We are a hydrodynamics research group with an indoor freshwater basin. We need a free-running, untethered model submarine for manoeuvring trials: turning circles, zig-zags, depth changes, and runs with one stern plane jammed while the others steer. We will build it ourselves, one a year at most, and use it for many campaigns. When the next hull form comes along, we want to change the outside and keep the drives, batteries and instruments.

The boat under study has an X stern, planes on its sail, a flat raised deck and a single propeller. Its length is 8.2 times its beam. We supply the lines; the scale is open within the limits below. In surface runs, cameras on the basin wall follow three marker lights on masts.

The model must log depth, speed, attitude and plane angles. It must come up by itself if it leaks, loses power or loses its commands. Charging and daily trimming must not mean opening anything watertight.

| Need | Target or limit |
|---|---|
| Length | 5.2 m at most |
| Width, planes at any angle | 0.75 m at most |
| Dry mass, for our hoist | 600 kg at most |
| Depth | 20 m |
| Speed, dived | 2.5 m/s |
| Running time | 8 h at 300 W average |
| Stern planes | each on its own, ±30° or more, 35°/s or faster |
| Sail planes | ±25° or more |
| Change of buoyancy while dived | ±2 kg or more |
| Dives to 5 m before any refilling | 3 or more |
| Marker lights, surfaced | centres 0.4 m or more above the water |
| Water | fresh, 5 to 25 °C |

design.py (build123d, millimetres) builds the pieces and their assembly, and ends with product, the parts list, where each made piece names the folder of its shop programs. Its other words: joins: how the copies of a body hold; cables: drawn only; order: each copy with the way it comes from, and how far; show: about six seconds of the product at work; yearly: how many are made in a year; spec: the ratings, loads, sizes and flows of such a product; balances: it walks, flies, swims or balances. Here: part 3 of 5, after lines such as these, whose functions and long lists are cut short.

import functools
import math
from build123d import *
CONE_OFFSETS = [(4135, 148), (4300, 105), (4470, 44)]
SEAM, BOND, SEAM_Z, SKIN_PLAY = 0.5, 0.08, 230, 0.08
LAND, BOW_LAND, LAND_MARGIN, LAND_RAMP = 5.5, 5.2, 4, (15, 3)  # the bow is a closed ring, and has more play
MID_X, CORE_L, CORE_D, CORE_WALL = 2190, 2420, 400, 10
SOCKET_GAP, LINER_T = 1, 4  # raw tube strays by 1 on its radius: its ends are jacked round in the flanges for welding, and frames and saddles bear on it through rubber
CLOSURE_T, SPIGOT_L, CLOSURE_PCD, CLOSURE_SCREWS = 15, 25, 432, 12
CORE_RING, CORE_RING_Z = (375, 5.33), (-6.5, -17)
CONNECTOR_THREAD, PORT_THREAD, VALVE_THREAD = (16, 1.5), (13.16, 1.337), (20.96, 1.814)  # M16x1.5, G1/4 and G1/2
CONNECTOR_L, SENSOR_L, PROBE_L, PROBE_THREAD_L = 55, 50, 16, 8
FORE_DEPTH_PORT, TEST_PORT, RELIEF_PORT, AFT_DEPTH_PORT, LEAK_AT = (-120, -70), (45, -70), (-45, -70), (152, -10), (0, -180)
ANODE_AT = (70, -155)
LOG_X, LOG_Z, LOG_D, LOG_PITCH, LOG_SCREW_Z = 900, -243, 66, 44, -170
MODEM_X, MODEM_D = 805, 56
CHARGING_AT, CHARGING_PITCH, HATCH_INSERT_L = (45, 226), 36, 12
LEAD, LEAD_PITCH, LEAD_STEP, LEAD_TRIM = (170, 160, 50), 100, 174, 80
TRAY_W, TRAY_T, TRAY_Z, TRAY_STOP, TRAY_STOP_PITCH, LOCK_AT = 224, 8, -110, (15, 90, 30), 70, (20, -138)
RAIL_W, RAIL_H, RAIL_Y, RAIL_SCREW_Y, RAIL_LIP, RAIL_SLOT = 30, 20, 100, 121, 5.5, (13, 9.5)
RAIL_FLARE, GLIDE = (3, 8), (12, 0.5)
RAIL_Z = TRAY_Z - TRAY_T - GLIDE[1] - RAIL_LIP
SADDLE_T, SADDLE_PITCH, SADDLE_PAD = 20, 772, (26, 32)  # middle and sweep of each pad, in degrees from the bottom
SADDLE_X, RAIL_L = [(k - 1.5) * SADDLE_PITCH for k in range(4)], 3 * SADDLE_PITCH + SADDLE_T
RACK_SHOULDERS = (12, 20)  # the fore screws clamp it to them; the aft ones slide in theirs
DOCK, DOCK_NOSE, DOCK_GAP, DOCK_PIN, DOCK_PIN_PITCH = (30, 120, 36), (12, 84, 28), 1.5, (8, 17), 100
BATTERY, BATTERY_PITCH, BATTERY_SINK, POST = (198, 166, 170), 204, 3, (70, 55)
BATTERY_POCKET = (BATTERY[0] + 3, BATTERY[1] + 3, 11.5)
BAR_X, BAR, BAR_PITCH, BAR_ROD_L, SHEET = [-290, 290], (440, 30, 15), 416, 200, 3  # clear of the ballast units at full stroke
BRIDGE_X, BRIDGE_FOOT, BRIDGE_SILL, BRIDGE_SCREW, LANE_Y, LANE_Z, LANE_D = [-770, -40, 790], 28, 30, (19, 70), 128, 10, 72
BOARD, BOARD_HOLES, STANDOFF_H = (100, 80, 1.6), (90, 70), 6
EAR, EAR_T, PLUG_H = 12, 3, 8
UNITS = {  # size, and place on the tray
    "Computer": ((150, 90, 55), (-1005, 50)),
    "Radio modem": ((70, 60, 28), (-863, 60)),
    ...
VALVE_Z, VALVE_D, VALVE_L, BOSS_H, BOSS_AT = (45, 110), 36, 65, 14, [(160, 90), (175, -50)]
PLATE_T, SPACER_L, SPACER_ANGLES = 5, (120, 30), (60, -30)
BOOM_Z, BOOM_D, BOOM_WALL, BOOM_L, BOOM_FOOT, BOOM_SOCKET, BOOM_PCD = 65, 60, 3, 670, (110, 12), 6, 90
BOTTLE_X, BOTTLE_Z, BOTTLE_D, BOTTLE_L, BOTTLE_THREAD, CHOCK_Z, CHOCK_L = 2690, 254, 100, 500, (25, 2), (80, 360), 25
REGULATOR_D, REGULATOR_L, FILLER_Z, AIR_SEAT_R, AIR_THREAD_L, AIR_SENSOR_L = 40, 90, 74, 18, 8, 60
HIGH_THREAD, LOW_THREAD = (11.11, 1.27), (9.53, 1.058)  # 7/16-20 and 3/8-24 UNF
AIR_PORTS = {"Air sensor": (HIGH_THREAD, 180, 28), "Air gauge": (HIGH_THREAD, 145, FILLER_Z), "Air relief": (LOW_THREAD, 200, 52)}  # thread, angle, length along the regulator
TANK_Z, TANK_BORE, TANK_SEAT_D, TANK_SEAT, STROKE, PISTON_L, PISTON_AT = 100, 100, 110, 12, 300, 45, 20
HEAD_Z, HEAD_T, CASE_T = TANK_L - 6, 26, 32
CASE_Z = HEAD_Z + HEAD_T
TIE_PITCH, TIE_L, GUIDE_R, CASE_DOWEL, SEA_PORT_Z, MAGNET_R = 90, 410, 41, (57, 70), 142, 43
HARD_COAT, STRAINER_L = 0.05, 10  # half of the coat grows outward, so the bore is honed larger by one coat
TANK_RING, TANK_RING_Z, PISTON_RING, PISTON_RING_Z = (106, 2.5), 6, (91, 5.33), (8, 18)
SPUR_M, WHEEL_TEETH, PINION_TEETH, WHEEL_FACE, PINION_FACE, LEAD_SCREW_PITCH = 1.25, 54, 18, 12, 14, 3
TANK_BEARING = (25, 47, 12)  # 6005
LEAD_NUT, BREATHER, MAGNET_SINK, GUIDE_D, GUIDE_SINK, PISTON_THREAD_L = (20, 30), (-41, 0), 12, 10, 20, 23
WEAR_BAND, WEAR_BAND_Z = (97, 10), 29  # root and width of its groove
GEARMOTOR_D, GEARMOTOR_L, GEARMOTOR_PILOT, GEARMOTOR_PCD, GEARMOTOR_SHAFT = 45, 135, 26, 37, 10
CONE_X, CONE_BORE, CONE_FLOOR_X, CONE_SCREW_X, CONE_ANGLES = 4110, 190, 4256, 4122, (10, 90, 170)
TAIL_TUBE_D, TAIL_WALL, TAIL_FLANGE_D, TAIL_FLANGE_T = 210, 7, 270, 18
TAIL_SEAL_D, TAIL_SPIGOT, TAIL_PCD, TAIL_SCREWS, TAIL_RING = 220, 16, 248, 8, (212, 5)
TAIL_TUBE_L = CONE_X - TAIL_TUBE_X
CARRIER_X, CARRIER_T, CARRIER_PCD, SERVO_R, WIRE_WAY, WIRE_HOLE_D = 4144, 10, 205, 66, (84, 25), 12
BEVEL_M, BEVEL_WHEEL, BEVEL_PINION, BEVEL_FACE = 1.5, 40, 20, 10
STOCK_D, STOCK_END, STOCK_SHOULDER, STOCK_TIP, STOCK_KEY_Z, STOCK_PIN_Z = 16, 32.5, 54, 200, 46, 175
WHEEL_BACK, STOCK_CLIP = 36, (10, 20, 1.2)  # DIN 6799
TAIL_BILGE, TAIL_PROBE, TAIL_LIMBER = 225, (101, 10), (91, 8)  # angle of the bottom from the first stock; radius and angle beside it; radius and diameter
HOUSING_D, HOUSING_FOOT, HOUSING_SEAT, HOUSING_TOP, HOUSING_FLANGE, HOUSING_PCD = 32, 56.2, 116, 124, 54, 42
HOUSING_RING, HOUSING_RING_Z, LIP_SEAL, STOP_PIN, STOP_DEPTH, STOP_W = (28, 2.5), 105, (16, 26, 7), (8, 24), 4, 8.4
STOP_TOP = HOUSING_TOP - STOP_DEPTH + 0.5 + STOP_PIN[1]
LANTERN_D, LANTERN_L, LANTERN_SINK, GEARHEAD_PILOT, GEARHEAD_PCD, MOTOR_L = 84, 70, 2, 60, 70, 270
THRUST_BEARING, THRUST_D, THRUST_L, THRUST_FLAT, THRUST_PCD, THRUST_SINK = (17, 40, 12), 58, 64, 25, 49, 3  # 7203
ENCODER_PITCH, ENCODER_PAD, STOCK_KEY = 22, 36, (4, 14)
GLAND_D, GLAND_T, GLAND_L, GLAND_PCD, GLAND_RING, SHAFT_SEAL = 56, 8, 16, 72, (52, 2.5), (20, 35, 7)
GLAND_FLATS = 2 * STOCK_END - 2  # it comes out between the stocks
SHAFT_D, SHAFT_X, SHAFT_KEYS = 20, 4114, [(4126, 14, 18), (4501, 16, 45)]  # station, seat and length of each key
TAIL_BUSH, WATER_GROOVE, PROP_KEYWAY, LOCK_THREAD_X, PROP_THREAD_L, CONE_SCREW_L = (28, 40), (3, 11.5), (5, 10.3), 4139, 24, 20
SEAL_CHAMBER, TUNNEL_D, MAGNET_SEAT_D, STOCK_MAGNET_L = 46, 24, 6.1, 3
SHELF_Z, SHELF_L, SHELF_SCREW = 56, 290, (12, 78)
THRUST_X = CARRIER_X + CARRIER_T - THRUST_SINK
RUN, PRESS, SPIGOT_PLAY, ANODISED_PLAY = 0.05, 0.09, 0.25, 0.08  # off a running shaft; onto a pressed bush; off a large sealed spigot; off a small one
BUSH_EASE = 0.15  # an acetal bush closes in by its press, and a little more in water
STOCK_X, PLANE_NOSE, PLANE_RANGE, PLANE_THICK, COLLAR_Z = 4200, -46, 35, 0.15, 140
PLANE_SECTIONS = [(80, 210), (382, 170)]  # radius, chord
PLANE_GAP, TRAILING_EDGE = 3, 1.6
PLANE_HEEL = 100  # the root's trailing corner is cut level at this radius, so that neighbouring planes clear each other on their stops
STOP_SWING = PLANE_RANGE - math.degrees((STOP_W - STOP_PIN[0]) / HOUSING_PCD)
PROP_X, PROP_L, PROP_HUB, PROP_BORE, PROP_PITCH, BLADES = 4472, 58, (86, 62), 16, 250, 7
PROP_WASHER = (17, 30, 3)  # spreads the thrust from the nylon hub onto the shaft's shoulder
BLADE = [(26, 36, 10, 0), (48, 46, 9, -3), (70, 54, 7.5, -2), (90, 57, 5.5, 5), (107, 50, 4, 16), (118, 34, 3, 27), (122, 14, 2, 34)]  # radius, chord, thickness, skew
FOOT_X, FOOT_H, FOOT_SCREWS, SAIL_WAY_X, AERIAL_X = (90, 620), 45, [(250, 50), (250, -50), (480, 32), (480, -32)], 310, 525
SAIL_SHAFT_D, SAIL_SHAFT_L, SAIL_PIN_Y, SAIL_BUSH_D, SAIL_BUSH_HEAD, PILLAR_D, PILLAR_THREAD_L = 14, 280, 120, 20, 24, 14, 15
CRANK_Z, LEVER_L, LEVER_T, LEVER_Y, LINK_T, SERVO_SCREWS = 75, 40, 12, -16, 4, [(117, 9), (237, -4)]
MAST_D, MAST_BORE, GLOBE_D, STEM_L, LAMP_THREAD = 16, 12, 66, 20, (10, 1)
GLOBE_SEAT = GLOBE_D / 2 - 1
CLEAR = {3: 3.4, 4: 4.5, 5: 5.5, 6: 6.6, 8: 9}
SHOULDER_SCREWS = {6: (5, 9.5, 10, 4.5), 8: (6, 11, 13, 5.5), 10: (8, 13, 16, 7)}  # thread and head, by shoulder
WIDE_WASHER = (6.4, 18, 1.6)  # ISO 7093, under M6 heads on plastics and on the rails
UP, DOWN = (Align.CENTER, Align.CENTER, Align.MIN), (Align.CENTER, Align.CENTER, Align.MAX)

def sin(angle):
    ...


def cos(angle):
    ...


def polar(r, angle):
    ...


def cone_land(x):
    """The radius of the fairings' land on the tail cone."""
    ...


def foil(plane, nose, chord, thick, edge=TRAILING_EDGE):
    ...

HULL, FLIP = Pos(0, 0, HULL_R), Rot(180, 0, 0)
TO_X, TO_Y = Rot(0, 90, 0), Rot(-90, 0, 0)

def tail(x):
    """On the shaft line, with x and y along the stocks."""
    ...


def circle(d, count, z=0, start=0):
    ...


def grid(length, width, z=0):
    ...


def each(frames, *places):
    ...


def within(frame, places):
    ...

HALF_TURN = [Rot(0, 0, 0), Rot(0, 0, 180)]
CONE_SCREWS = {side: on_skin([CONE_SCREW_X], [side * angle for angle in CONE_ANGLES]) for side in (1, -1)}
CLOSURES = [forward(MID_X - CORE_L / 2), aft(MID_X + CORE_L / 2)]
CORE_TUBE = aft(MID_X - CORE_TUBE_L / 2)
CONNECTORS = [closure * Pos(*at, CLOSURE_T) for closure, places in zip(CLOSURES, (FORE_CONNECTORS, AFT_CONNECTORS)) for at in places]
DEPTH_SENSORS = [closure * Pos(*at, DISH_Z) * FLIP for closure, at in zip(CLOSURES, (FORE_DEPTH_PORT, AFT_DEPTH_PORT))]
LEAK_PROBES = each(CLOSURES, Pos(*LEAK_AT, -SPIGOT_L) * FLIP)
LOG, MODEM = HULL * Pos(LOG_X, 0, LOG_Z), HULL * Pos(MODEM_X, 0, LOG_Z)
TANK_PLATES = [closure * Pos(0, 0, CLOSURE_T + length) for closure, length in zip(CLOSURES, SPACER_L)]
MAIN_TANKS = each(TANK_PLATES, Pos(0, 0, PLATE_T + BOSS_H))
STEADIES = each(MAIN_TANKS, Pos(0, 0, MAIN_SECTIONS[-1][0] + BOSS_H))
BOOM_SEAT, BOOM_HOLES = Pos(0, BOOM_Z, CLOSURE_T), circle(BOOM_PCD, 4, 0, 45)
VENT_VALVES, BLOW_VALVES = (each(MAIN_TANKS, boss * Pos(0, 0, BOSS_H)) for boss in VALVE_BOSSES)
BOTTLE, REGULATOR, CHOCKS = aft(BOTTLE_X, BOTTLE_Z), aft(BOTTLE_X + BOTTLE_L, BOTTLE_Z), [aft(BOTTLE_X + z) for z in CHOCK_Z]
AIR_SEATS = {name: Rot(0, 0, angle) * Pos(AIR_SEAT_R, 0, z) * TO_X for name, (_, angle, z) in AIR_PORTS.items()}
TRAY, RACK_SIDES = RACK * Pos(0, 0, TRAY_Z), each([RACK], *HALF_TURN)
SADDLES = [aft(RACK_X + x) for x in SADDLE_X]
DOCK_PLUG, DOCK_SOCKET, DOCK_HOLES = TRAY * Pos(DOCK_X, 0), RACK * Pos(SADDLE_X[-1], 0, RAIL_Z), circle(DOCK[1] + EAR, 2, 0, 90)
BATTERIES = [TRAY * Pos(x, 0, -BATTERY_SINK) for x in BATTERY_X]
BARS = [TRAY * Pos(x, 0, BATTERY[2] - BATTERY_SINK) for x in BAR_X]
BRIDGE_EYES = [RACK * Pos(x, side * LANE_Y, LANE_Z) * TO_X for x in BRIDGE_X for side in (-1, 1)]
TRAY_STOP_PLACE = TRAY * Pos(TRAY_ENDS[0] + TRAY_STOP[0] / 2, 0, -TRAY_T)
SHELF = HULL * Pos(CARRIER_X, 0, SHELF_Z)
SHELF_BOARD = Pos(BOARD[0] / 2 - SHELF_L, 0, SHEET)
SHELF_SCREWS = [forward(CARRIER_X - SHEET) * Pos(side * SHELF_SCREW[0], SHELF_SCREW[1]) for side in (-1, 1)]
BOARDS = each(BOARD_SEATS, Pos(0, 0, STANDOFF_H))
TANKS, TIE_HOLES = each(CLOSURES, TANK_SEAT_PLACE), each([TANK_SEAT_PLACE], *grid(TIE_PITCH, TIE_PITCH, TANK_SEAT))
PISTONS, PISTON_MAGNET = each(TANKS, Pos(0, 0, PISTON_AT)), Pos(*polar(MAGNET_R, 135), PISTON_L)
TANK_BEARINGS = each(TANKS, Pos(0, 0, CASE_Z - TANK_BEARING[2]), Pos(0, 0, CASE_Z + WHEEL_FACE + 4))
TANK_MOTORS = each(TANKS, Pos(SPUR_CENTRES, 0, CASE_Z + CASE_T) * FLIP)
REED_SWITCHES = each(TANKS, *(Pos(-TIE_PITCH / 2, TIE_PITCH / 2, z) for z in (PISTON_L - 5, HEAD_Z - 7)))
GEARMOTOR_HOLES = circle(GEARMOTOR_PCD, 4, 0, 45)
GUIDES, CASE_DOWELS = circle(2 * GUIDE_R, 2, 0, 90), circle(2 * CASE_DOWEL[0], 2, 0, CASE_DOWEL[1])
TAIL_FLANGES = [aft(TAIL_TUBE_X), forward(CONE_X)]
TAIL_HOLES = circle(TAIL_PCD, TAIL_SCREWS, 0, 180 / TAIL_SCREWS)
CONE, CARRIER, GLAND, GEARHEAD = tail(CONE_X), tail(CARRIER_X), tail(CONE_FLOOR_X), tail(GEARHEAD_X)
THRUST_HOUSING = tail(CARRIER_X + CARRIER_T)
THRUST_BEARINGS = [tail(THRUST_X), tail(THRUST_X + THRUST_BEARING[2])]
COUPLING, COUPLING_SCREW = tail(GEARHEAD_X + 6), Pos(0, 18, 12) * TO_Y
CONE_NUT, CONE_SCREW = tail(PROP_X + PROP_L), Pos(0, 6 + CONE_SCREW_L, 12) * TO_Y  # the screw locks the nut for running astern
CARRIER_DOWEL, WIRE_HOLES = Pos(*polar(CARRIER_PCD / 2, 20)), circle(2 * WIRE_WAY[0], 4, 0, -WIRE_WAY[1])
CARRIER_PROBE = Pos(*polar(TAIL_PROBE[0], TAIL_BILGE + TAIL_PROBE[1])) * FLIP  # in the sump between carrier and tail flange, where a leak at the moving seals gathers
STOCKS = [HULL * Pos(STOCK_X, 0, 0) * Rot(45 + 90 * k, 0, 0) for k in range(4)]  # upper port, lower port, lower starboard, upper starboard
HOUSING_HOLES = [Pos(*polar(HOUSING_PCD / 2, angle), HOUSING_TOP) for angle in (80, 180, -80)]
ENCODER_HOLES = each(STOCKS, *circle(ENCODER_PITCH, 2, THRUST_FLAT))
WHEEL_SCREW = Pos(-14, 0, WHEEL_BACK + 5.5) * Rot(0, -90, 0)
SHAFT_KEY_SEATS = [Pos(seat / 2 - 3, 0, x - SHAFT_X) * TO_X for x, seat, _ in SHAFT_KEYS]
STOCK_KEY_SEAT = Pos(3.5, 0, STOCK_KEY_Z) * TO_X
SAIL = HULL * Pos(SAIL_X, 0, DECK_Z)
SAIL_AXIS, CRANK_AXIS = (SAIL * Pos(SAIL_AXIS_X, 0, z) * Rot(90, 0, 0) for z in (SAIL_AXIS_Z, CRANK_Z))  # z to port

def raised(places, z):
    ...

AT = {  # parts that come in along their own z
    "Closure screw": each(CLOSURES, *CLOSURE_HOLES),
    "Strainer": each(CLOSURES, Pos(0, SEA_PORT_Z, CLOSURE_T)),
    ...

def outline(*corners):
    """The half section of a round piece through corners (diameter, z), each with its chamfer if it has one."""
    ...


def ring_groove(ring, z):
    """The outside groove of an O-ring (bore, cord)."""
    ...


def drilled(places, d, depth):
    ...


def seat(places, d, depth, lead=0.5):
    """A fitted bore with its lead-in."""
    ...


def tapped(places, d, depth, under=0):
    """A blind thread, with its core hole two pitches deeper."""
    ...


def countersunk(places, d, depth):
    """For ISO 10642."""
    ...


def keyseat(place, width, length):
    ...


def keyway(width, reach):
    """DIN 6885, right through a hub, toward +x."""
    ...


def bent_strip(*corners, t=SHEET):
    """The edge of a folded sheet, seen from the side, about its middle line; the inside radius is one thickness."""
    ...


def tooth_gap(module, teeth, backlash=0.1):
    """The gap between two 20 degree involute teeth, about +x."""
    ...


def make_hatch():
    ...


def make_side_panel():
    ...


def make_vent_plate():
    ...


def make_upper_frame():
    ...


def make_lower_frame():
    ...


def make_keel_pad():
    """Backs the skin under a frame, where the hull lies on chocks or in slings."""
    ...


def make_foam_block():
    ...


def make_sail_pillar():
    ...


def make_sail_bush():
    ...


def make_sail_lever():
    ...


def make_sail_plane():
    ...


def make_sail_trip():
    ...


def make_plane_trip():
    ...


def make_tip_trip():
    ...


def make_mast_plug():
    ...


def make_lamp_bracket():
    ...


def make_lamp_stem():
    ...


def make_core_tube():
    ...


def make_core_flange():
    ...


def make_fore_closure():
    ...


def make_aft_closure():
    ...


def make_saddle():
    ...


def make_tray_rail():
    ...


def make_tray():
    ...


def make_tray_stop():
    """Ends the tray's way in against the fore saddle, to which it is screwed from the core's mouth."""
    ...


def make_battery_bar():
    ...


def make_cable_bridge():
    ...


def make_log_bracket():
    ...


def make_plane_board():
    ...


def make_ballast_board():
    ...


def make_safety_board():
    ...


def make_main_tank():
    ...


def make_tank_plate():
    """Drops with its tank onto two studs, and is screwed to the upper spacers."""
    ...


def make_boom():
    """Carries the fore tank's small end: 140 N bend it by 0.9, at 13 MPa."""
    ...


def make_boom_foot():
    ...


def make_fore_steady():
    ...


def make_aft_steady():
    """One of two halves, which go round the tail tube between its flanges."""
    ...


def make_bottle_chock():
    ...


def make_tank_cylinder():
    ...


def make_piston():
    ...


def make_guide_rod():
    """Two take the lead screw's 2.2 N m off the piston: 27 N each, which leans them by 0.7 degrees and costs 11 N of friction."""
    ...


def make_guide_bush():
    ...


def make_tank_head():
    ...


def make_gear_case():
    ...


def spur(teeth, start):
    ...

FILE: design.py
def make_nut_wheel():
    journal, shoulder, low, high = TANK_BEARING[0] + 0.01, 30, -2, WHEEL_FACE + 2
    ends = (low - TANK_BEARING[2], high + TANK_BEARING[2])
    with BuildPart() as wheel:
        revolve(outline((0, ends[0]), (journal, ends[0], 0.5), (journal, low), (shoulder, low), (shoulder, high), (journal, high), (journal, ends[1], 0.5), (0, ends[1])), Axis.Z)
        extrude(spur(WHEEL_TEETH, 0), WHEEL_FACE)
        drilled([Pos()], 13, ends[1])
        seat([Pos(0, 0, ends[0]) * FLIP], *LEAD_NUT)
    return wheel.part


def make_tank_pinion():
    hub_d, length = 19, 26
    with BuildPart() as pinion:
        extrude(spur(PINION_TEETH, 180 / PINION_TEETH), PINION_FACE)
        Cylinder(hub_d / 2, length, align=UP)
        seat([Pos(0, 0, length)], GEARMOTOR_SHAFT, length)
        drilled([Pos(hub_d / 2, 0, length - 6) * TO_X], 4, hub_d / 2)
    return pinion.part


# ======== tail
def make_tail_tube():
    """In one piece with its two flanges and their spigots."""
    bore, spigot_d, middle = TAIL_TUBE_D - 2 * TAIL_WALL, TAIL_SEAL_D - SPIGOT_PLAY, TAIL_TUBE_L / 2
    with BuildPart() as spool:
        spigot = [(bore, -TAIL_SPIGOT, 1), (spigot_d, -TAIL_SPIGOT, 1), (spigot_d, 0)]
        flange = [(TAIL_FLANGE_D, 0, 0.5), (TAIL_FLANGE_D, TAIL_FLANGE_T), (TAIL_TUBE_D, TAIL_FLANGE_T)]
        revolve(outline(*spigot, *flange, (TAIL_TUBE_D, middle), (bore, middle)), Axis.Z)
        ring_groove(TAIL_RING, -TAIL_SPIGOT / 2)
        drilled(TAIL_HOLES, CLEAR[8], TAIL_FLANGE_T)
        mirror(about=Plane.XY.offset(middle))
    return spool.part


def make_tail_cone():
    skin = [(r, x - CONE_X) for x, r in CONE_OFFSETS]
    land = [(cone_land(CONE_X + z) - SKIN_PLAY, z) for z in (0, skin[0][1])]
    length, step, floor = skin[-1][1], CARRIER_X + CARRIER_T - CONE_X, CONE_FLOOR_X - CONE_X
    with BuildPart() as cone:
        with BuildSketch(Plane.XZ):
            with BuildLine():
                ThreePointArc(*skin)
                Polyline(skin[-1], (0, length), (0, 0), *land, skin[0])
            make_face()
        revolve(axis=Axis.Z)
        seat([FLIP], TAIL_SEAL_D, step, 1.5)
        drilled([FLIP], CONE_BORE, floor)
        seat([Pos(0, 0, floor) * FLIP], GLAND_D, SEAL_CHAMBER, 1)
        drilled([FLIP], TUNNEL_D, length)
        seat([Pos(0, 0, length)], *TAIL_BUSH)
        stocks = within(CONE, STOCKS)
        drilled(each(stocks, Pos(0, 0, HOUSING_SEAT + 30)), HOUSING_FLANGE, 30)
        seat(each(stocks, Pos(0, 0, HOUSING_SEAT)), HOUSING_D, 30, 1)
        tapped(each(stocks, *HOUSING_HOLES), 4, 10, HOUSING_TOP - HOUSING_SEAT)
        tapped(each([FLIP], *TAIL_HOLES), 8, 15)
        tapped(each(circle(CARRIER_PCD, 4, step, 45), FLIP), 6, 13)
        drilled([CARRIER_DOWEL * Pos(0, 0, step)], 4, 10)
        tapped(each(circle(GLAND_PCD, 4, floor, 45), FLIP), 5, 11)
        tapped(within(CONE, CONE_SCREWS[1] + CONE_SCREWS[-1]), 5, 13, LAND)
    return cone.part


def make_carrier():
    d, top = TAIL_SEAL_D - 0.15, Pos(0, 0, CARRIER_T)
    with BuildPart() as carrier:
        revolve(outline((34, 0), (d, 0), (d, CARRIER_T, 1), (34, CARRIER_T)), Axis.Z)
        seat([FLIP], LANTERN_D, LANTERN_SINK)
        seat([top], THRUST_BEARING[1], THRUST_SINK)
        servos = circle(2 * SERVO_R, 4)
        seat(each(servos, FLIP), GEARMOTOR_PILOT, CARRIER_T)
        drilled(each(servos, *GEARMOTOR_HOLES) + circle(THRUST_PCD, 4, 0, 45), CLEAR[4], CARRIER_T)
        drilled(circle(GEARHEAD_PCD, 4, 0, 45) + circle(CARRIER_PCD, 4, 0, 45), CLEAR[6], CARRIER_T)
        drilled(WIRE_HOLES, WIRE_HOLE_D, CARRIER_T)
        drilled([CARRIER_DOWEL], 4, CARRIER_T)
        drilled([CARRIER_PROBE], 6, CARRIER_T)
        drilled([Pos(*polar(TAIL_LIMBER[0], TAIL_BILGE))], TAIL_LIMBER[1], CARRIER_T)
        drilled(within(CARRIER, SHELF_SCREWS), 5, 2 * CARRIER_T)
    return carrier.part


def make_lantern():
    d = LANTERN_D - RUN
    with BuildPart() as lantern:
        revolve(outline((GEARHEAD_PILOT, 0, 0.5), (d, 0, 0.5), (d, LANTERN_L, 0.5), (GEARHEAD_PILOT, LANTERN_L, 0.5)), Axis.Z)
        drilled(circle(GEARHEAD_PCD, 4, 0, 45), CLEAR[6], LANTERN_L)
    return lantern.part


def make_thrust_housing():
    bore, depth = SHAFT_D + 2, 2 * THRUST_BEARING[2] - THRUST_SINK
    with BuildPart() as housing:
        revolve(outline((bore, 0), (THRUST_D, 0, 0.5), (THRUST_D, THRUST_L, 0.5), (bore, THRUST_L)), Axis.Z)
        seat([FLIP], THRUST_BEARING[1], depth)
        drilled([FLIP], 34, depth + 2)
        with Locations((0, 0, THRUST_L)), PolarLocations(THRUST_FLAT, 4):
            Box(10, THRUST_D, ENCODER_PAD, align=(Align.MIN, Align.CENTER, Align.MAX), mode=Mode.SUBTRACT)
        tapped(within(THRUST_HOUSING, ENCODER_HOLES), 3, 7)
        tapped(each([FLIP], *circle(THRUST_PCD, 4, 0, 45)), 4, 12)
    return housing.part


def gland_blank():
    flange_d, spigot_d, bore = GLAND_PCD + 14, GLAND_D - ANODISED_PLAY, SHAFT_D + 2
    with BuildPart() as gland:
        revolve(outline((bore, -GLAND_T, 1), (flange_d, -GLAND_T, 0.5), (flange_d, 0, 0.5), (spigot_d, 0), (spigot_d, GLAND_L, 1), (bore, GLAND_L)), Axis.Z)
        ring_groove(GLAND_RING, GLAND_L / 2)
        seat([Pos(0, 0, GLAND_L)], SHAFT_SEAL[1], 2 * SHAFT_SEAL[2], 1)  # two DIN 3760 seals, lips toward the water, with grease between
    return gland.part


def make_gland():
    """Of the cone's own alloy, like the stock housings, so that no couple eats their sealing faces."""
    with BuildPart() as gland:
        add(gland_blank())
        Box(GLAND_FLATS, GLAND_FLATS, 3 * GLAND_L, mode=Mode.INTERSECT)
        drilled(circle(GLAND_PCD, 4, 0, 45), CLEAR[5], GLAND_T)
    return gland.part


def make_propeller_shaft():
    """It goes through its seals under a tapered fitting sleeve, which covers thread, keyseat and shoulder."""
    d, journal, coupling_d, hub_d = SHAFT_D - RUN, THRUST_BEARING[0] + 0.01, SHAFT_KEYS[0][1] - 0.02, PROP_BORE - 0.02
    nut, bearing, hub = LOCK_THREAD_X - SHAFT_X, THRUST_X - SHAFT_X, PROP_X - SHAFT_X
    shoulder, end = bearing + 2 * THRUST_BEARING[2], hub + PROP_L - 2
    with BuildPart() as shaft:
        inboard = [(0, 0), (coupling_d, 0, 0.5), (coupling_d, nut), (17, nut, 0.8), (17, bearing - 1), (15.5, bearing - 1), (15.5, bearing + 1), (journal, bearing + 1), (journal, shoulder)]
        outboard = [(hub_d, hub), (hub_d, end), (9.5, end), (9.5, end + 3.5), (12, end + 3.5), (12, end + PROP_THREAD_L, 1.2), (0, end + PROP_THREAD_L)]
        revolve(outline(*inboard, (d, shoulder), (d, hub, 0.5), *outboard), Axis.Z)
        for place, (_, _, length) in zip(SHAFT_KEY_SEATS, SHAFT_KEYS):
            keyseat(place, 5, length)
    return shaft.part


def make_tail_bush():
    bore, d, length = SHAFT_D + BUSH_EASE, TAIL_BUSH[0] + PRESS, TAIL_BUSH[1]
    with BuildPart() as bush:
        revolve(outline((bore, 0, 1), (d, 0, 1), (d, length, 0.5), (bore, length, 0.5)), Axis.Z)
        keyway(*WATER_GROOVE)  # lets water in to the bush and the seal
    return bush.part


def make_propeller():
    # sintered nylon, since three axes don't reach between the roots of aluminium blades
    sections = []
    for radius, chord, thick, skew in BLADE:
        pitch = math.degrees(math.atan2(PROP_PITCH, 2 * math.pi * radius))
        plane = Plane((radius, 0, PROP_L / 2 - 2), x_dir=(0, cos(pitch), sin(pitch)), z_dir=(1, 0, 0))
        sections.append(foil(plane, skew - chord / 2, chord, thick / chord, 1))
    with BuildPart() as propeller:
        revolve(outline((0, 0), (PROP_HUB[0], 0), (PROP_HUB[1], PROP_L), (0, PROP_L)), Axis.Z)
        blade = loft(sections, mode=Mode.PRIVATE)
        with PolarLocations(0, BLADES, 180 / BLADES):
            add(blade)
        drilled([FLIP], PROP_WASHER[1] + 0.5, PROP_WASHER[2])
        seat([Pos(0, 0, PROP_WASHER[2]) * FLIP], PROP_BORE, PROP_L)
        keyway(*PROP_KEYWAY)
    return propeller.part


def make_cone_nut():
    length, tip_d = 70, 8
    with BuildPart() as nut:
        with BuildSketch(Plane.XZ):
            with BuildLine():
                TangentArc((PROP_HUB[1] / 2, 0), (tip_d / 2, length), tangent=((PROP_HUB[1] - PROP_HUB[0]) / 2, PROP_L))
                Polyline((tip_d / 2, length), (0, length), (0, 0), (PROP_HUB[1] / 2, 0))
            make_face()
        revolve(axis=Axis.Z)
        tapped([FLIP], 12, PROP_THREAD_L + 2)
        drilled([CONE_SCREW * Pos(0, 0, 5)], 5, PROP_HUB[1] / 2)
        drilled([Pos(0, 0, 44) * TO_Y], 6, PROP_HUB[1])  # for a tommy bar
    return nut.part


def make_stock_housing():
    d, flange_d, bore = HOUSING_D - ANODISED_PLAY, HOUSING_FLANGE - 0.4, STOCK_D + 4
    with BuildPart() as housing:
        revolve(outline((bore, HOUSING_FOOT, 0.5), (d, HOUSING_FOOT, 1), (d, HOUSING_SEAT), (flange_d, HOUSING_SEAT), (flange_d, HOUSING_TOP), (bore, HOUSING_TOP)), Axis.Z)
        ring_groove(HOUSING_RING, HOUSING_RING_Z)
        seat([Pos(0, 0, HOUSING_TOP)], LIP_SEAL[1], LIP_SEAL[2] + 2)
        countersunk(HOUSING_HOLES, 4, HOUSING_TOP - HOUSING_SEAT)
        with BuildSketch(Plane.XY.offset(HOUSING_TOP)):
            with BuildLine(mode=Mode.PRIVATE):
                track = CenterArc((0, 0), HOUSING_PCD / 2, -STOP_SWING, 2 * STOP_SWING)
            SlotArc(track, STOP_W)
        extrude(amount=STOP_DEPTH, dir=(0, 0, -1), mode=Mode.SUBTRACT)
    return housing.part


def make_stock_bush():
    bore, d, length, flange_d, flange_t = STOCK_D + BUSH_EASE, STOCK_D + 4 + PRESS, 16, 25, 2
    with BuildPart() as bush:
        revolve(outline((bore, flange_t, 0.5), (flange_d, flange_t), (flange_d, 0), (d, 0), (d, -length, 0.5), (bore, -length, 0.5)), Axis.Z)
    return bush.part


def make_thrust_collar():
    bore, base_d, base_t, d, height = STOCK_D, 32, 3, 21.6, COLLAR_Z - HOUSING_TOP - 0.1
    with BuildPart() as collar:
        revolve(outline((bore, 0, 0.5), (base_d, 0), (base_d, base_t, 1), (d, base_t), (d, height, 0.5), (bore, height, 0.5)), Axis.Z)
    return collar.part


def make_plane_stock():
    d, seat_d, groove_d, groove_z = STOCK_D - RUN, 12 - 0.02, STOCK_CLIP[0], WHEEL_BACK - STOCK_CLIP[2] - 0.05
    with BuildPart() as stock:
        groove = [(seat_d, groove_z), (groove_d, groove_z), (groove_d, WHEEL_BACK), (seat_d, WHEEL_BACK)]
        revolve(outline((0, STOCK_END), (seat_d, STOCK_END, 0.5), *groove, (seat_d, STOCK_SHOULDER), (d, STOCK_SHOULDER, 0.8), (d, STOCK_TIP, 1), (0, STOCK_TIP)), Axis.Z)
        keyseat(STOCK_KEY_SEAT, *STOCK_KEY)
        drilled([Pos(0, 0, STOCK_END)], MAGNET_SEAT_D, STOCK_MAGNET_L)
        drilled([Pos(0, 0, STOCK_PIN_Z) * TO_Y], 5, d)
    return stock.part

def make_stern_plane():
    root = [(x - STOCK_X, r + PLANE_GAP) for x, r in CONE_OFFSETS]
    with BuildPart() as plane:
        loft([foil(Plane.XY.offset(radius), PLANE_NOSE, chord, PLANE_THICK) for radius, chord in PLANE_SECTIONS], ruled=True)
        with BuildSketch(Plane.XZ):
            with BuildLine():
                ThreePointArc(*root)
                Polyline(root[-1], (root[0][0], 0), root[0])
            make_face()
        extrude(amount=30, both=True, mode=Mode.SUBTRACT)
        drilled([Pos()], 22, COLLAR_Z)
        drilled([Pos()], STOCK_D, STOCK_TIP + 3)
        drilled([Pos(HOUSING_PCD / 2, 0)], STOP_PIN[0], STOP_TOP)
        drilled([Pos(0, 0, STOCK_PIN_Z) * TO_Y], 5, 30)
        split(bisect_by=Plane.XY.offset(PLANE_HEEL))
    return plane.part


def shelf_line():
    return [(-SHELF_L, SHEET / 2), (-SHEET / 2, SHEET / 2), (-SHEET / 2, SHELF_SCREW[1] - SHELF_Z + 9)]


def make_board_shelf():
    neck_w = 42
    with BuildPart() as shelf:
        extrude(bent_strip(*shelf_line()), neck_w / 2, both=True)
        with BuildSketch(SHELF_BOARD):
            RectangleRounded(BOARD[0] + 4, BOARD[1] + 4, 5)
        extrude(amount=-SHEET)
        drilled(each([SHELF_BOARD], *grid(*BOARD_HOLES)), 3, SHEET)
        drilled(within(SHELF, SHELF_SCREWS), CLEAR[5], SHEET)
    return shelf.part


# ======== standard parts
def shank(d, length):
    return [(0, -length), (d, -length, min(0.12 * d, 0.6))]


def hexagon(flats, z, height, mode=Mode.ADD):
    with BuildSketch(Plane.XY.offset(z)) as plan:
        RegularPolygon(flats / 2, 6, major_radius=False)
    extrude(plan.sketch, height, mode=mode)


@functools.cache
def cap_screw(d, length):
    head = {3: 5.5, 4: 7, 5: 8.5, 6: 10, 8: 13}[d]
    with BuildPart() as screw:
        revolve(outline(*shank(d, length), (d, 0), (head, 0), (head, d, d / 10), (0, d)), Axis.Z)
        hexagon(0.78 * d, d, -0.55 * d, Mode.SUBTRACT)
    return screw.part


@functools.cache
def flat_screw(d, length):
    with BuildPart() as screw:
        revolve(outline(*shank(d, length), (d, -0.62 * d), (2.24 * d, 0), (0, 0)), Axis.Z)
        hexagon(0.62 * d, 0, -0.44 * d, Mode.SUBTRACT)
    return screw.part


@functools.cache
def button_screw(d, length):
    with BuildPart() as screw:
        revolve(outline(*shank(d, length), (d, 0), (1.9 * d, 0), (1.9 * d, 0.1 * d), (1.5 * d, 0.35 * d), (0.8 * d, 0.55 * d), (0, 0.55 * d)), Axis.Z)
        hexagon(0.6 * d, 0.55 * d, -0.33 * d, Mode.SUBTRACT)
    return screw.part


@functools.cache
def set_screw(d, length):
    with BuildPart() as screw:
        revolve(outline(*shank(d, length), (d, 0), (0, 0)), Axis.Z)
        hexagon(d / 2, 0, -d / 2, Mode.SUBTRACT)
    return screw.part


@functools.cache
def strainer():
    with BuildPart() as plug:
        add(threaded_rod(PORT_THREAD[0], STRAINER_L))
        hexagon(8, 0, -STRAINER_L, Mode.SUBTRACT)  # without its gauze
    return plug.part


@functools.cache
def hex_nut(d, flats, height):
    with BuildPart() as nut:
        hexagon(flats, 0, height)
        Hole(d / 2)
    return nut.part


@functools.cache
def locking_nut(d):
    flats, hex_h, height = {4: (7, 3.2, 5), 6: (10, 5.2, 7), 8: (13, 6.8, 9.2)}[d]
    with BuildPart() as nut:
        hexagon(flats, 0, hex_h)
        revolve(outline((0, hex_h), (0.94 * flats, hex_h), (0.8 * flats, height), (0, height)), Axis.Z)
        Hole(d / 2)
    return nut.part


@functools.cache
def round_part(*corners):
    with BuildPart() as part:
        revolve(outline(*corners), Axis.Z)
    return part.part


def ring(bore, d, height):
    return round_part((bore, 0), (d, 0), (d, height), (bore, height))


def pin(d, length):
    return round_part((0, 0), (d, 0, d / 10), (d, length, d / 10), (0, length))


def spring_pin(d, length):
    return round_part((0.6 * d, 0), (d + 0.06, 0, d / 10), (d + 0.06, length, d / 10), (0.6 * d, length))


def threaded_rod(d, length):
    return round_part(*shank(d, length), (d, 0), (0, 0))


def shoulder_screw(d, length):
    """ISO 7379, from the end of its shoulder."""
    thread, thread_l, head_d, head_h = SHOULDER_SCREWS[d]
    return stepped_screw(thread, thread_l, d - 0.04, length, head_d, head_h)


@functools.cache
def stepped_screw(thread, thread_l, d, length, head_d, head_h):
    top = length + head_h
    with BuildPart() as screw:
        revolve(outline(*shank(thread, thread_l), (thread, 0), (d, 0), (d, length), (head_d, length), (head_d, top, 0.5), (0, top)), Axis.Z)
        hexagon(d / 2, top, -2.2, Mode.SUBTRACT)
    return screw.part


@functools.cache
def e_clip(groove_d, d, t):
    with BuildPart() as clip:
        add(ring(groove_d, d, t))
        keyway(0.87 * groove_d, d)
    return clip.part


@functools.cache
def lining(r, width, sweep):
    """Rubber strip laid round an arc about +x."""
    with BuildPart() as strip:
        with BuildSketch(Plane.XZ.rotated((0, 0, -sweep / 2))):
            with Locations((r, 0)):
                Rectangle(LINER_T, width, align=(Align.MIN, Align.CENTER))
        revolve(axis=Axis.Z, revolution_arc=sweep)
    return strip.part


@functools.cache
def glide_tape():
    """Keeps the tray from galling on its rail."""
    with BuildPart() as tape:
        Box(RAIL_L - 2 * RAIL_FLARE[1], *GLIDE, align=(Align.CENTER, Align.MIN, Align.MIN))
    return tape.part


def grommet(bore, hole, d, grip):
    return round_part((bore, -2, 1), (d, -2), (d, 0), (hole, 0), (hole, grip), (d, grip), (d, grip + 2), (bore, grip + 2, 1))


@functools.cache
def o_ring(bore, cord):
    with BuildPart() as seal:
        Torus((bore + cord) / 2, cord / 2)
    return seal.part


@functools.cache
def key(width, length):
    with BuildPart() as part:
        with BuildSketch():
            SlotOverall(length, width)
        extrude(amount=width)
    return part.part


@functools.cache
def fitting(thread, thread_l, flats, hex_l, d=0, length=0):
    """A screw-in part: thread, hexagon and round body."""
    with BuildPart() as part:
        revolve(outline(*shank(thread, thread_l), (thread, 0), (0, 0)), Axis.Z)
        hexagon(flats, 0, hex_l)
        if d:
            revolve(outline((0, hex_l), (d, hex_l), (d, length, d / 5), (0, length)), Axis.Z)
    return part.part


@functools.cache
def lifting_eye():
    with BuildPart() as eye:
        revolve(outline(*shank(16, 27), (16, 0), (35, 0), (35, 8, 3), (0, 8)), Axis.Z)
        with Locations(Pos(0, 0, 33) * TO_Y):
            Torus(24.5, 7)
    return eye.part


# ======== bought units
@functools.cache
def gearmotor():
    bore = GEARMOTOR_SHAFT + 0.06
    with BuildPart() as case:
        front = [(0, -10.1), (bore, -10.1), (bore, 2), (GEARMOTOR_PILOT - 0.04, 2, 0.3), (GEARMOTOR_PILOT - 0.04, 0), (GEARMOTOR_D, 0, 0.5)]
        revolve(outline(*front, (GEARMOTOR_D, -58, 1), (42, -58), (42, -118, 1), (36, -118), (36, -GEARMOTOR_L, 2), (0, -GEARMOTOR_L)), Axis.Z)
        drilled(GEARMOTOR_HOLES, 4, 10)
        with Locations((0, 0, -GEARMOTOR_L)):
            Box(8, 16, 5, align=DOWN)  # keyed socket
    return case.part


@functools.cache
def gearmotor_shaft(keyed=False):
    with BuildPart() as shaft:
        revolve(outline((0, -10), (GEARMOTOR_SHAFT - 0.02, -10), (GEARMOTOR_SHAFT - 0.02, 30, 0.5), (0, 30)), Axis.Z)
        if keyed:
            with Locations(Rot(0, 0, 180) * Pos(3.2, 0, 20) * TO_X):
                add(key(3, 18))
        else:
            with Locations((4, 0, 6)):
                Box(3, 10, 30, align=(Align.MIN, Align.CENTER, Align.MIN), mode=Mode.SUBTRACT)
    return shaft.part


@functools.cache
def bevel_gear(teeth, mate, front, back, hub_d, bore):
    """A straight bevel gear under the apex of its pitch cone."""
    cone = math.degrees(math.atan2(teeth, mate))
    reach, virtual = BEVEL_M * math.hypot(teeth, mate) / 2, teeth / cos(cone)
    toe = 1 - BEVEL_FACE / reach

    def spot(share, modules):
        return 2 * share * (reach * sin(cone) + modules * BEVEL_M * cos(cone)), share * (modules * BEVEL_M * sin(cone) - reach * cos(cone))

    gaps = []
    for share in (toe - 0.04, 1.04):
        back_cone = Plane((0, 0, -share * reach / cos(cone)), x_dir=(cos(cone), 0, sin(cone)), z_dir=(-sin(cone), 0, cos(cone)))
        gaps.append(back_cone * tooth_gap(BEVEL_M * share, virtual, 0.08 * share))
    with BuildPart() as gear:
        heel = spot(1, -2.5)
        revolve(outline((bore, front), (spot(toe, -1.6)[0], front), spot(toe, 1), spot(1, 1), heel, (hub_d, heel[1]), (hub_d, back, 0.5), (bore, back)), Axis.Z)
        gap = loft(gaps, ruled=True, mode=Mode.PRIVATE)
        with PolarLocations(0, teeth, 0 if teeth > mate else 180 / teeth):
            add(gap, mode=Mode.SUBTRACT)
        if teeth > mate:
            keyway(STOCK_KEY[0], 7.8)
            drilled([Pos(0, 0, -SERVO_R) * WHEEL_SCREW], 5, 10)
        else:
            with Locations(Rot(0, 0, 180)):
                keyway(3, 6.4)
            drilled([Pos(hub_d / 2, 0, back + 5) * TO_X], 4, hub_d / 2)
    return gear.part


def propeller_motor():
    size, gear_l = 80, 75
    with BuildPart() as motor:
        pilot = GEARHEAD_PILOT - 0.04
        revolve(outline((0, -20.1), (20.06, -20.1), (20.06, 3), (pilot, 3, 0.5), (pilot, 0), (size, 0, 0.5), (size, -gear_l), (70, -gear_l), (70, -MOTOR_L, 3), (0, -MOTOR_L)), Axis.Z)
        with BuildSketch(Plane.XY.offset(-gear_l)):
            RectangleRounded(size, size, 12)
        extrude(amount=gear_l + 25 - MOTOR_L)
        drilled(circle(GEARHEAD_PCD, 4, 0, 45), 6, 15)
        with Locations(*circle(36, 2, -MOTOR_L, -45)):
            Cylinder(10, PLUG_H, align=DOWN)  # power and encoder sockets
    return motor.part


def propeller_motor_shaft():
    with BuildPart() as shaft:
        revolve(outline((0, -20), (19.98, -20), (19.98, 32, 0.5), (0, 32)), Axis.Z)
        with Locations(Pos(6.5, 0, 19) * TO_X):
            add(key(6, 22))
    return shaft.part


def coupling():
    length, hub_l = 56, 26
    with BuildPart() as part:
        revolve(outline((20, 0), (40, 0, 1), (40, 22), (38, 22), (38, 34), (40, 34), (40, length, 1), (14, length, 0.5), (14, hub_l), (20, hub_l)), Axis.Z)
        keyway(5, 9.3)
        Box(12.8, 6, hub_l, align=(Align.MIN, Align.CENTER, Align.MIN), mode=Mode.SUBTRACT)
        drilled([COUPLING_SCREW], 5, 11)
    return part.part


def sail_servo():
    """About its output, with z to port."""
    foot = FOOT_H - CRANK_Z
    with BuildPart() as servo:
        with BuildSketch(Plane.XY.offset(12)):
            with Locations((32, 0)):
                RectangleRounded(104, -2 * foot, 6)
        extrude(amount=-42)
        with Locations((32, foot, -9)):
            Box(136, 6, 42, align=(Align.CENTER, Align.MIN, Align.CENTER))
        with Locations(Pos(84, 0, -9) * TO_X):
            Cylinder(7, PLUG_H, align=UP)
        drilled([Pos(0, 0, 12)], SAIL_SHAFT_D + 0.04, 15.1)
        drilled(within(CRANK_AXIS, [SAIL * Pos(*at, FOOT_H) for at in SERVO_SCREWS]), CLEAR[5], 6)
    return servo.part


def sail_servo_shaft():
    with BuildPart() as shaft:
        revolve(outline((0, -3), (SAIL_SHAFT_D - 0.02, -3), (SAIL_SHAFT_D - 0.02, LEVER_T - LEVER_Y, 0.5), (0, LEVER_T - LEVER_Y)), Axis.Z)
        drilled([Pos(0, 0, LEVER_T / 2 - LEVER_Y) * TO_Y], 4, SAIL_SHAFT_D)
    return shaft.part


@functools.cache
def battery():
    with BuildPart() as block:
        with BuildSketch():
            RectangleRounded(*BATTERY[:2], 10)
        extrude(amount=BATTERY[2])
        with Locations(*((side * POST[0], POST[1], BATTERY[2]) for side in (-1, 1))):
            Cylinder(9, 12, align=UP)
    return block.part


@functools.cache
def battery_liner():
    """Takes up the scatter of a battery's case in its pocket."""
    with BuildPart() as strip:
        with BuildSketch():
            RectangleRounded(*BATTERY_POCKET)
            offset(amount=-2, mode=Mode.SUBTRACT)
        extrude(amount=BATTERY_SINK)
    return strip.part


@functools.cache
def unit(name):
    """A cased module with two ears and a keyed socket on top."""
    length, width, height = UNITS[name][0]
    with BuildPart() as case:
        with BuildSketch():
            RectangleRounded(length, width, 4)
        extrude(amount=height)
        Box(length + 2 * EAR, 20, EAR_T, align=UP)
        if length > 100:
            with Locations((0, 0, height)), GridLocations(0, 8, 1, width // 8 - 1):
                Box(length, 4, 12, mode=Mode.SUBTRACT)  # cooling fins
        Box(length - 8, 16, height + PLUG_H, align=UP)
        drilled(circle(length + EAR, 2), CLEAR[4], EAR_T)
    return case.part


def on_tray(name):
    return TRAY * Pos(*UNITS[name][1]) * unit(name)


@functools.cache
def reed_switch():
    with BuildPart() as switch:
        with Locations(Rot(0, 0, 45)):
            Box(18, 14, 12)
        Hole(3)
    return switch.part


@functools.cache
def standoff(d, thread_l, flats, length, depth):
    with BuildPart() as post:
        add(fitting(d, thread_l, flats, length))
        drilled([Pos(0, 0, length)], d, depth)
    return post.part


@functools.cache
def encoder():
    with BuildPart() as case:
        Box(ENCODER_PITCH + 8, 20, 3, align=UP)
        Box(14, 20, STOCK_END - THRUST_FLAT - 1.5, align=UP)
        drilled(circle(ENCODER_PITCH, 2), CLEAR[3], 3)
    return case.part


def lip_seal(bore, d, width):
    return round_part((bore + 1, 0), (d, 0, 0.5), (d, width), (d - 3, width), (d - 3, 2), (bore + 3, 2), (bore + 3, width - 1), (bore + 1, width - 1), (bore - 0.4, width - 2.5))


@functools.cache
def lead_brick(size):
    with BuildPart() as brick:
        Box(*size, align=UP)
        chamfer(brick.edges(), 2)
        drilled(circle(LEAD_PITCH, 2), 8, 20)
    return brick.part


def transducer(d, height):
    with BuildPart() as head:
        revolve(outline((0, 0), (d, 0, 1), (d, -height, 5), (0, -height)), Axis.Z)
        drilled(circle(LOG_PITCH, 2), 4, 10)
    return head.part


def dock(plug):
    """The halves of the connector that mates as the tray goes home, led by two pins."""
    length, rise = (DOCK[0], 0) if plug else (SADDLE_T, TRAY_Z - RAIL_Z)
    face, (nose_l, nose_w, nose_h) = Pos(length / 2 if plug else -length / 2, 0, rise + DOCK[2] / 2), DOCK_NOSE
    pins, play = [face * Pos(0, side * DOCK_PIN_PITCH / 2) * TO_X for side in (-1, 1)], 0 if plug else 0.4
    with BuildPart() as half:
        Box(length, DOCK[1], DOCK[2] + rise, align=UP)
        Box(SADDLE_T, DOCK[1] + 2 * EAR, EAR_T, align=UP)
        drilled(DOCK_HOLES, CLEAR[4], EAR_T)
        with Locations(face * Pos(nose_l / 2, 0)):
            Box(nose_l, nose_w + play, nose_h + play, mode=Mode.ADD if plug else Mode.SUBTRACT)
        if plug:
            guide = round_part((0, 0), (DOCK_PIN[0], 0), (*DOCK_PIN, 3), (0, DOCK_PIN[1]))
            with Locations(*pins):
                add(guide)
        else:
            drilled(pins, DOCK_PIN[0] + 0.2, DOCK_PIN[1] + 1)
    return half.part


def charging_socket():
    d, length = 22, 70
    with BuildPart() as socket:
        Box(CHARGING_PITCH + EAR, 20, EAR_T, align=UP)
        with Locations(Pos(0, -10, d / 2 + 1) * TO_Y):
            Cylinder(d / 2, length, align=UP)
        drilled(circle(CHARGING_PITCH, 2), CLEAR[4], EAR_T)
    return socket.part


def air_bottle():
    neck_d, neck_l = 40, 25
    with BuildPart() as bottle:
        Cylinder(BOTTLE_D / 2, BOTTLE_L - neck_l, align=UP)
        fillet(bottle.edges().filter_by(GeomType.CIRCLE), 28)
        Cylinder(neck_d / 2, BOTTLE_L, align=UP)
        drilled([Pos(0, 0, BOTTLE_L)], BOTTLE_THREAD[0], neck_l)
    return bottle.part


def regulator():
    with BuildPart() as valve:
        add(fitting(BOTTLE_THREAD[0], 22, 36, 12, REGULATOR_D, REGULATOR_L))
        with Locations(Pos(0, 0, FILLER_Z) * TO_Y):
            Cylinder(6, 45, align=UP)  # filler
        for name, ((d, _), _, _) in AIR_PORTS.items():
            drilled(raised([AIR_SEATS[name]], 2), 20, 2)
            drilled([AIR_SEATS[name]], d, AIR_THREAD_L + 2)
    return valve.part


@functools.cache
def bottle_band():
    """Round core and bottle together."""
    width, t = 20, 2
    lean = math.degrees(math.asin((CORE_D - BOTTLE_D) / 2 / BOTTLE_Z))
    with BuildPart() as band:
        for out, mode in ((t, Mode.ADD), (0, Mode.SUBTRACT)):
            (x0, y0), (x1, y1) = polar(CORE_D / 2 + out, lean), polar(BOTTLE_D / 2 + out, lean)
            with BuildSketch():
                with BuildLine():
                    Line((x0, y0), (x1, BOTTLE_Z + y1))
                    mirror(about=Plane.YZ)
                    ThreePointArc((x0, y0), (0, -CORE_D / 2 - out), (-x0, y0))
                    ThreePointArc((x1, BOTTLE_Z + y1), (0, BOTTLE_Z + BOTTLE_D / 2 + out), (-x1, BOTTLE_Z + y1))
                make_face()
            extrude(amount=width / 2, both=True, mode=mode)
    return band.part


def magnetic_switch():
    with BuildPart() as switch:
        Box(50, 20, 12, align=UP)
    return switch.part


@functools.cache
def globe():
    with BuildPart() as lamp:
        with Locations((0, 0, GLOBE_SEAT)):
            Sphere(GLOBE_D / 2)
        split(bisect_by=Plane.XY)
        drilled([Pos()], LAMP_THREAD[0], 12)
    return lamp.part


if __name__ == "__main__":
    core_flange, saddle, tray_rail = make_core_flange(), make_saddle(), make_tray_rail()
    battery_bar, cable_bridge = make_battery_bar(), make_cable_bridge()
    tank_cylinder, piston, guide_rod, tank_head = make_tank_cylinder(), make_piston(), make_guide_rod(), make_tank_head()
    gear_case, nut_wheel, tank_pinion = make_gear_case(), make_nut_wheel(), make_tank_pinion()
    stock_housing, stock_bush, thrust_collar, plane_stock = make_stock_housing(), make_stock_bush(), make_thrust_collar(), make_plane_stock()
    stern_plane, plane_strip, sail_strip, vent_plate = make_stern_plane(), make_plane_trip(), make_sail_trip(), make_vent_plate()
    upper_frame, lower_frame, foam_block, side_panel = make_upper_frame(), make_lower_frame(), make_foam_block(), make_side_panel()
    sail_pillar, sail_bush, sail_lever, sail_plane = make_sail_pillar(), make_sail_bush(), make_sail_lever(), make_sail_plane()
    keel_pad, mast_plug, lamp_bracket, lamp_stem = make_keel_pad(), make_mast_plug(), make_lamp_bracket(), make_lamp_stem()
    main_tank, tank_plate, aft_steady, bottle_chock = make_main_tank(), make_tank_plate(), make_aft_steady(), make_bottle_chock()
    guide_bush, hatch, tip_strip = make_guide_bush(), make_hatch(), make_tip_trip()
    lead_screw = round_part(*shank(8, 21), (8, 0), (12, 0), (12, STROKE + 50, 1.5), (0, STROKE + 50))
    assembly = Compound(children=[
        CORE_TUBE * make_core_tube(),  # Core tube-1
        *[place * core_flange for place in CLOSURES],  # Core flange
        CLOSURES[0] * make_fore_closure(),  # Fore closure-1
        CLOSURES[1] * make_aft_closure(),  # Aft closure-1
        *[place * o_ring(*CORE_RING) for place in each(CLOSURES, *(Pos(0, 0, z) for z in CORE_RING_Z))],  # Closure O-ring
        *[place * cap_screw(8, 30) for place in AT["Closure screw"]],  # Closure screw
        *[place * fitting(CONNECTOR_THREAD[0], 25, 22, 10, 18, CONNECTOR_L) for place in CONNECTORS],  # Connector
        *[place * fitting(PORT_THREAD[0], 12, 22, 8, 21, SENSOR_L) for place in DEPTH_SENSORS],  # Depth sensor
        *[place * fitting(6, PROBE_THREAD_L, 12, 4, 10, PROBE_L) for place in [*LEAK_PROBES, CARRIER * CARRIER_PROBE]],  # Leak probe
        *[place * Pos(*ANODE_AT, CLOSURE_T) * round_part(*shank(6, 10), (6, 0), (40, 0), (40, 20, 4), (0, 20)) for place in CLOSURES],  # Anode
        CLOSURES[0] * Pos(*TEST_PORT, CLOSURE_T) * fitting(PORT_THREAD[0], 12, 19, 8),  # Test plug-1
        CLOSURES[0] * Pos(*RELIEF_PORT, CLOSURE_T) * fitting(PORT_THREAD[0], 12, 19, 8, 18, 28),  # Relief valve-1
        *[place * strainer() for place in AT["Strainer"]],  # Strainer
        LOG * make_log_bracket(),  # Log bracket-1
        LOG * transducer(LOG_D, 25),  # Doppler log-1
        MODEM * transducer(MODEM_D, 20),  # Acoustic modem-1
        *[place * cap_screw(4, 10) for place in AT["Log screw"]],  # Log screw
        *[place * cap_screw(5, 12) for place in AT["Log bracket screw"]],  # Log bracket screw
        *[place * saddle for place in SADDLES],  # Saddle
        *[place * Rot(0, 0, side * SADDLE_PAD[0] - 90) * lining(CORE_D / 2 - CORE_WALL - LINER_T, SADDLE_T, SADDLE_PAD[1]) for place in SADDLES for side in (-1, 1)],  # Saddle pad
        *[place * shoulder_screw(8, RACK_SHOULDERS[0]) for place in AT["Fore rack screw"]],  # Fore rack screw
        *[place * shoulder_screw(8, RACK_SHOULDERS[1]) for place in AT["Aft rack screw"]],  # Aft rack screw
        *[place * Pos(0, RAIL_Y, RAIL_Z) * tray_rail for place in RACK_SIDES],  # Tray rail
        *[place * Pos(0, RAIL_Y, RAIL_Z + RAIL_LIP) * glide_tape() for place in RACK_SIDES],  # Glide tape
        *[place * ring(*WIDE_WASHER) for place in AT["Wide washer"]],  # Wide washer
        *[place * cap_screw(6, 30) for place in AT["Rail screw"]],  # Rail screw
        TRAY * make_tray(),  # Tray-1
        TRAY_STOP_PLACE * make_tray_stop(),  # Tray stop-1
        *[place * cap_screw(5, 16) for place in AT["Tray stop screw"]],  # Tray stop screw
        *[place * cap_screw(6, 30) for place in AT["Tray screw"]],  # Tray screw
        DOCK_PLUG * dock(plug=True),  # Dock plug-1
        DOCK_SOCKET * dock(plug=False),  # Dock socket-1
        *[place * cap_screw(4, 10) for place in AT["Dock screw"]],  # Dock screw
        *[place * battery() for place in BATTERIES],  # Battery
        *[place * battery_liner() for place in BATTERIES],  # Battery liner
        *[place * battery_bar for place in BARS],  # Battery bar
        *[place * threaded_rod(6, BAR_ROD_L) for place in AT["Bar rod"]],  # Bar rod
        *[place * locking_nut(6) for place in AT["Bar nut"]],  # Bar nut
        *[TRAY * Pos(x, 0) * cable_bridge for x in BRIDGE_X],  # Cable bridge
        *[place * grommet(LANE_D - 6, LANE_D, LANE_D + 8, SHEET) for place in BRIDGE_EYES],  # Bridge grommet
        on_tray("Computer"),  # Computer-1
        on_tray("Radio modem"),  # Radio modem-1
        on_tray("Inertial unit"),  # Inertial unit-1
        on_tray("Contactor"),  # Contactor-1
        on_tray("Fuse"),  # Fuse-1
        on_tray("Backup battery"),  # Backup battery-1
        on_tray("Backup charger"),  # Backup charger-1
        on_tray("Propeller drive"),  # Propeller drive-1
        on_tray("Converter 24V"),  # Converter 24V-1
        on_tray("Converter 12V"),  # Converter 12V-1
        on_tray("Converter 5V"),  # Converter 5V-1
        *[place * cap_screw(4, 10) for place in AT["Unit screw"]],  # Unit screw
        BOARDS[0] * make_plane_board(),  # Plane board-1
        BOARDS[1] * make_ballast_board(),  # Ballast board-1
        BOARDS[2] * make_safety_board(),  # Safety board-1
        *[place * standoff(3, 6, 5.5, STANDOFF_H, 5) for place in AT["Standoff"]],  # Standoff
        *[place * cap_screw(3, 6) for place in AT["Board screw"]],  # Board screw
        *[place * tank_cylinder for place in TANKS],  # Tank cylinder
        *[place * Pos(0, 0, TANK_RING_Z) * o_ring(*TANK_RING) for place in TANKS],  # Tank O-ring
        *[place * piston for place in PISTONS],  # Piston
        *[place * Pos(0, 0, z) * o_ring(*PISTON_RING) for place in PISTONS for z in PISTON_RING_Z],  # Piston O-ring
        *[place * Pos(0, 0, WEAR_BAND_Z) * ring(WEAR_BAND[0], TANK_BORE - 0.1, WEAR_BAND[1]) for place in PISTONS],  # Wear band
        *[place * PISTON_MAGNET * Pos(0, 0, -MAGNET_SINK) * ring(0, 6, 6) for place in PISTONS],  # Piston magnet
        *[place * Pos(0, 0, PISTON_L) * lead_screw for place in PISTONS],  # Lead screw
        *[place * guide_rod for place in each(PISTONS, *raised(GUIDES, PISTON_L))],  # Guide rod
        *[place * guide_bush for place in AT["Guide bush"]],  # Guide bush
        *[place * Pos(0, 0, HEAD_Z) * tank_head for place in TANKS],  # Tank head
        *[place * Pos(0, 0, CASE_Z) * gear_case for place in TANKS],  # Gear case
        *[place * pin(4, 18) for place in each(TANKS, *raised(CASE_DOWELS, CASE_Z - 10))],  # Case dowel
        *[place * ring(32.1, *TANK_BEARING[1:]) for place in TANK_BEARINGS],  # Tank bearing outer
        *[place * ring(TANK_BEARING[0], 32, TANK_BEARING[2]) for place in TANK_BEARINGS],  # Tank bearing inner
        *[place * Pos(0, 0, CASE_Z + 2) * nut_wheel for place in TANKS],  # Nut wheel
        *[place * ring(12.06, LEAD_NUT[0] - RUN, LEAD_NUT[1]) for place in TANK_BEARINGS[::2]],  # Lead nut
        *[place * gearmotor() for place in TANK_MOTORS],  # Tank motor

        *[place * gearmotor_shaft() for place in TANK_MOTORS],  # Tank motor shaft
        *[place * Pos(0, 0, CASE_T - 1) * FLIP * tank_pinion for place in TANK_MOTORS],  # Tank pinion
        *[place * threaded_rod(6, TIE_L) for place in AT["Tie rod"]],  # Tie rod
        *[place * locking_nut(6) for place in AT["Tie nut"]],  # Tie nut
        *[place * reed_switch() for place in REED_SWITCHES],  # Reed switch
        *[place * main_tank for place in MAIN_TANKS],  # Main tank
        *[place * round_part((0, 0), (30, 0), (30, BOSS_H, 1), (6, BOSS_H), (6, 1), (0, 1)) for place in AT["Tank boss"]],  # Tank boss
        *[place * ring(VALVE_THREAD[0], 44, BOSS_H) for place in AT["Valve boss"]],  # Valve boss
        *[place * fitting(VALVE_THREAD[0], 12, 32, 8, VALVE_D, VALVE_L) for place in VENT_VALVES],  # Vent valve
        *[place * fitting(VALVE_THREAD[0], 12, 32, 8, VALVE_D, VALVE_L) for place in BLOW_VALVES],  # Blow valve
        *[place * tank_plate for place in TANK_PLATES],  # Tank plate
        *[place * cap_screw(6, 16) for place in AT["Boss screw"]],  # Boss screw
        *[place * standoff(8, 14, 13, SPACER_L[0], 18) for place in AT["Fore spacer"]],  # Fore spacer
        *[place * standoff(8, 14, 13, SPACER_L[1], 18) for place in AT["Aft spacer"]],  # Aft spacer
        *[place * shoulder_screw(10, PLATE_T + 1) for place in AT["Plate stud"]],  # Plate stud
        *[place * cap_screw(8, 20) for place in AT["Plate screw"]],  # Plate screw
        CLOSURES[0] * BOOM_SEAT * make_boom_foot(),  # Boom foot-1
        CLOSURES[0] * BOOM_SEAT * Pos(0, 0, BOOM_FOOT[1] - BOOM_SOCKET) * make_boom(),  # Boom-1
        *[place * cap_screw(6, 25) for place in AT["Boom screw"]],  # Boom screw
        STEADIES[0] * make_fore_steady(),  # Fore steady-1
        *[STEADIES[1] * turn * aft_steady for turn in HALF_TURN],  # Aft steady
        *[place * cap_screw(6, 20) for place in AT["Steady screw"]],  # Steady screw
        BOTTLE * air_bottle(),  # Air bottle-1
        REGULATOR * regulator(),  # Regulator-1
        AT["Air sensor"][0] * fitting(HIGH_THREAD[0], AIR_THREAD_L, 17, 8, 16, AIR_SENSOR_L),  # Air sensor-1
        AT["Air gauge"][0] * fitting(HIGH_THREAD[0], AIR_THREAD_L, 14, 10, 25, 22),  # Air gauge-1
        AT["Air relief"][0] * fitting(LOW_THREAD[0], AIR_THREAD_L, 14, 6, 13, 26),  # Air relief-1
        *[place * bottle_chock for place in CHOCKS],  # Bottle chock
        *[place * bottle_band() for place in CHOCKS],  # Bottle band
        TAIL_FLANGES[0] * make_tail_tube(),  # Tail tube-1
        *[place * Pos(0, 0, -TAIL_SPIGOT / 2) * o_ring(*TAIL_RING) for place in TAIL_FLANGES],  # Tail O-ring
        *[place * cap_screw(8, 30) for place in AT["Tail screw"]],  # Tail screw
        CONE * make_tail_cone(),  # Tail cone-1
        tail(CONE_OFFSETS[-1][0] - TAIL_BUSH[1]) * make_tail_bush(),  # Tail bush-1
        GLAND * make_gland(),  # Gland-1
        GLAND * Pos(0, 0, GLAND_L / 2) * o_ring(*GLAND_RING),  # Gland O-ring-1
        *[GLAND * Pos(0, 0, GLAND_L - k * SHAFT_SEAL[2]) * lip_seal(*SHAFT_SEAL) for k in (2, 1)],  # Shaft seal
        *[place * cap_screw(5, 16) for place in AT["Gland screw"]],  # Gland screw
        CARRIER * make_carrier(),  # Carrier-1
        CARRIER * CARRIER_DOWEL * Pos(0, 0, 2) * pin(4, 18),  # Carrier dowel-1
        *[CARRIER * place * grommet(8, WIRE_HOLE_D, 15, CARRIER_T) for place in WIRE_HOLES],  # Carrier grommet
        *[place * cap_screw(6, 20) for place in AT["Carrier screw"]],  # Carrier screw
        THRUST_HOUSING * make_thrust_housing(),  # Thrust housing-1
        *[place * cap_screw(4, 16) for place in AT["Thrust screw"]],  # Thrust screw
        *[place * ring(29.1, *THRUST_BEARING[1:]) for place in THRUST_BEARINGS],  # Thrust bearing outer
        *[place * ring(THRUST_BEARING[0], 29, THRUST_BEARING[2]) for place in THRUST_BEARINGS],  # Thrust bearing inner
        THRUST_BEARINGS[0] * FLIP * ring(17, 28, 5),  # Lock nut-1
        tail(SHAFT_X) * make_propeller_shaft(),  # Propeller shaft-1
        AT["Coupling key"][0] * key(5, SHAFT_KEYS[0][2]),  # Coupling key-1
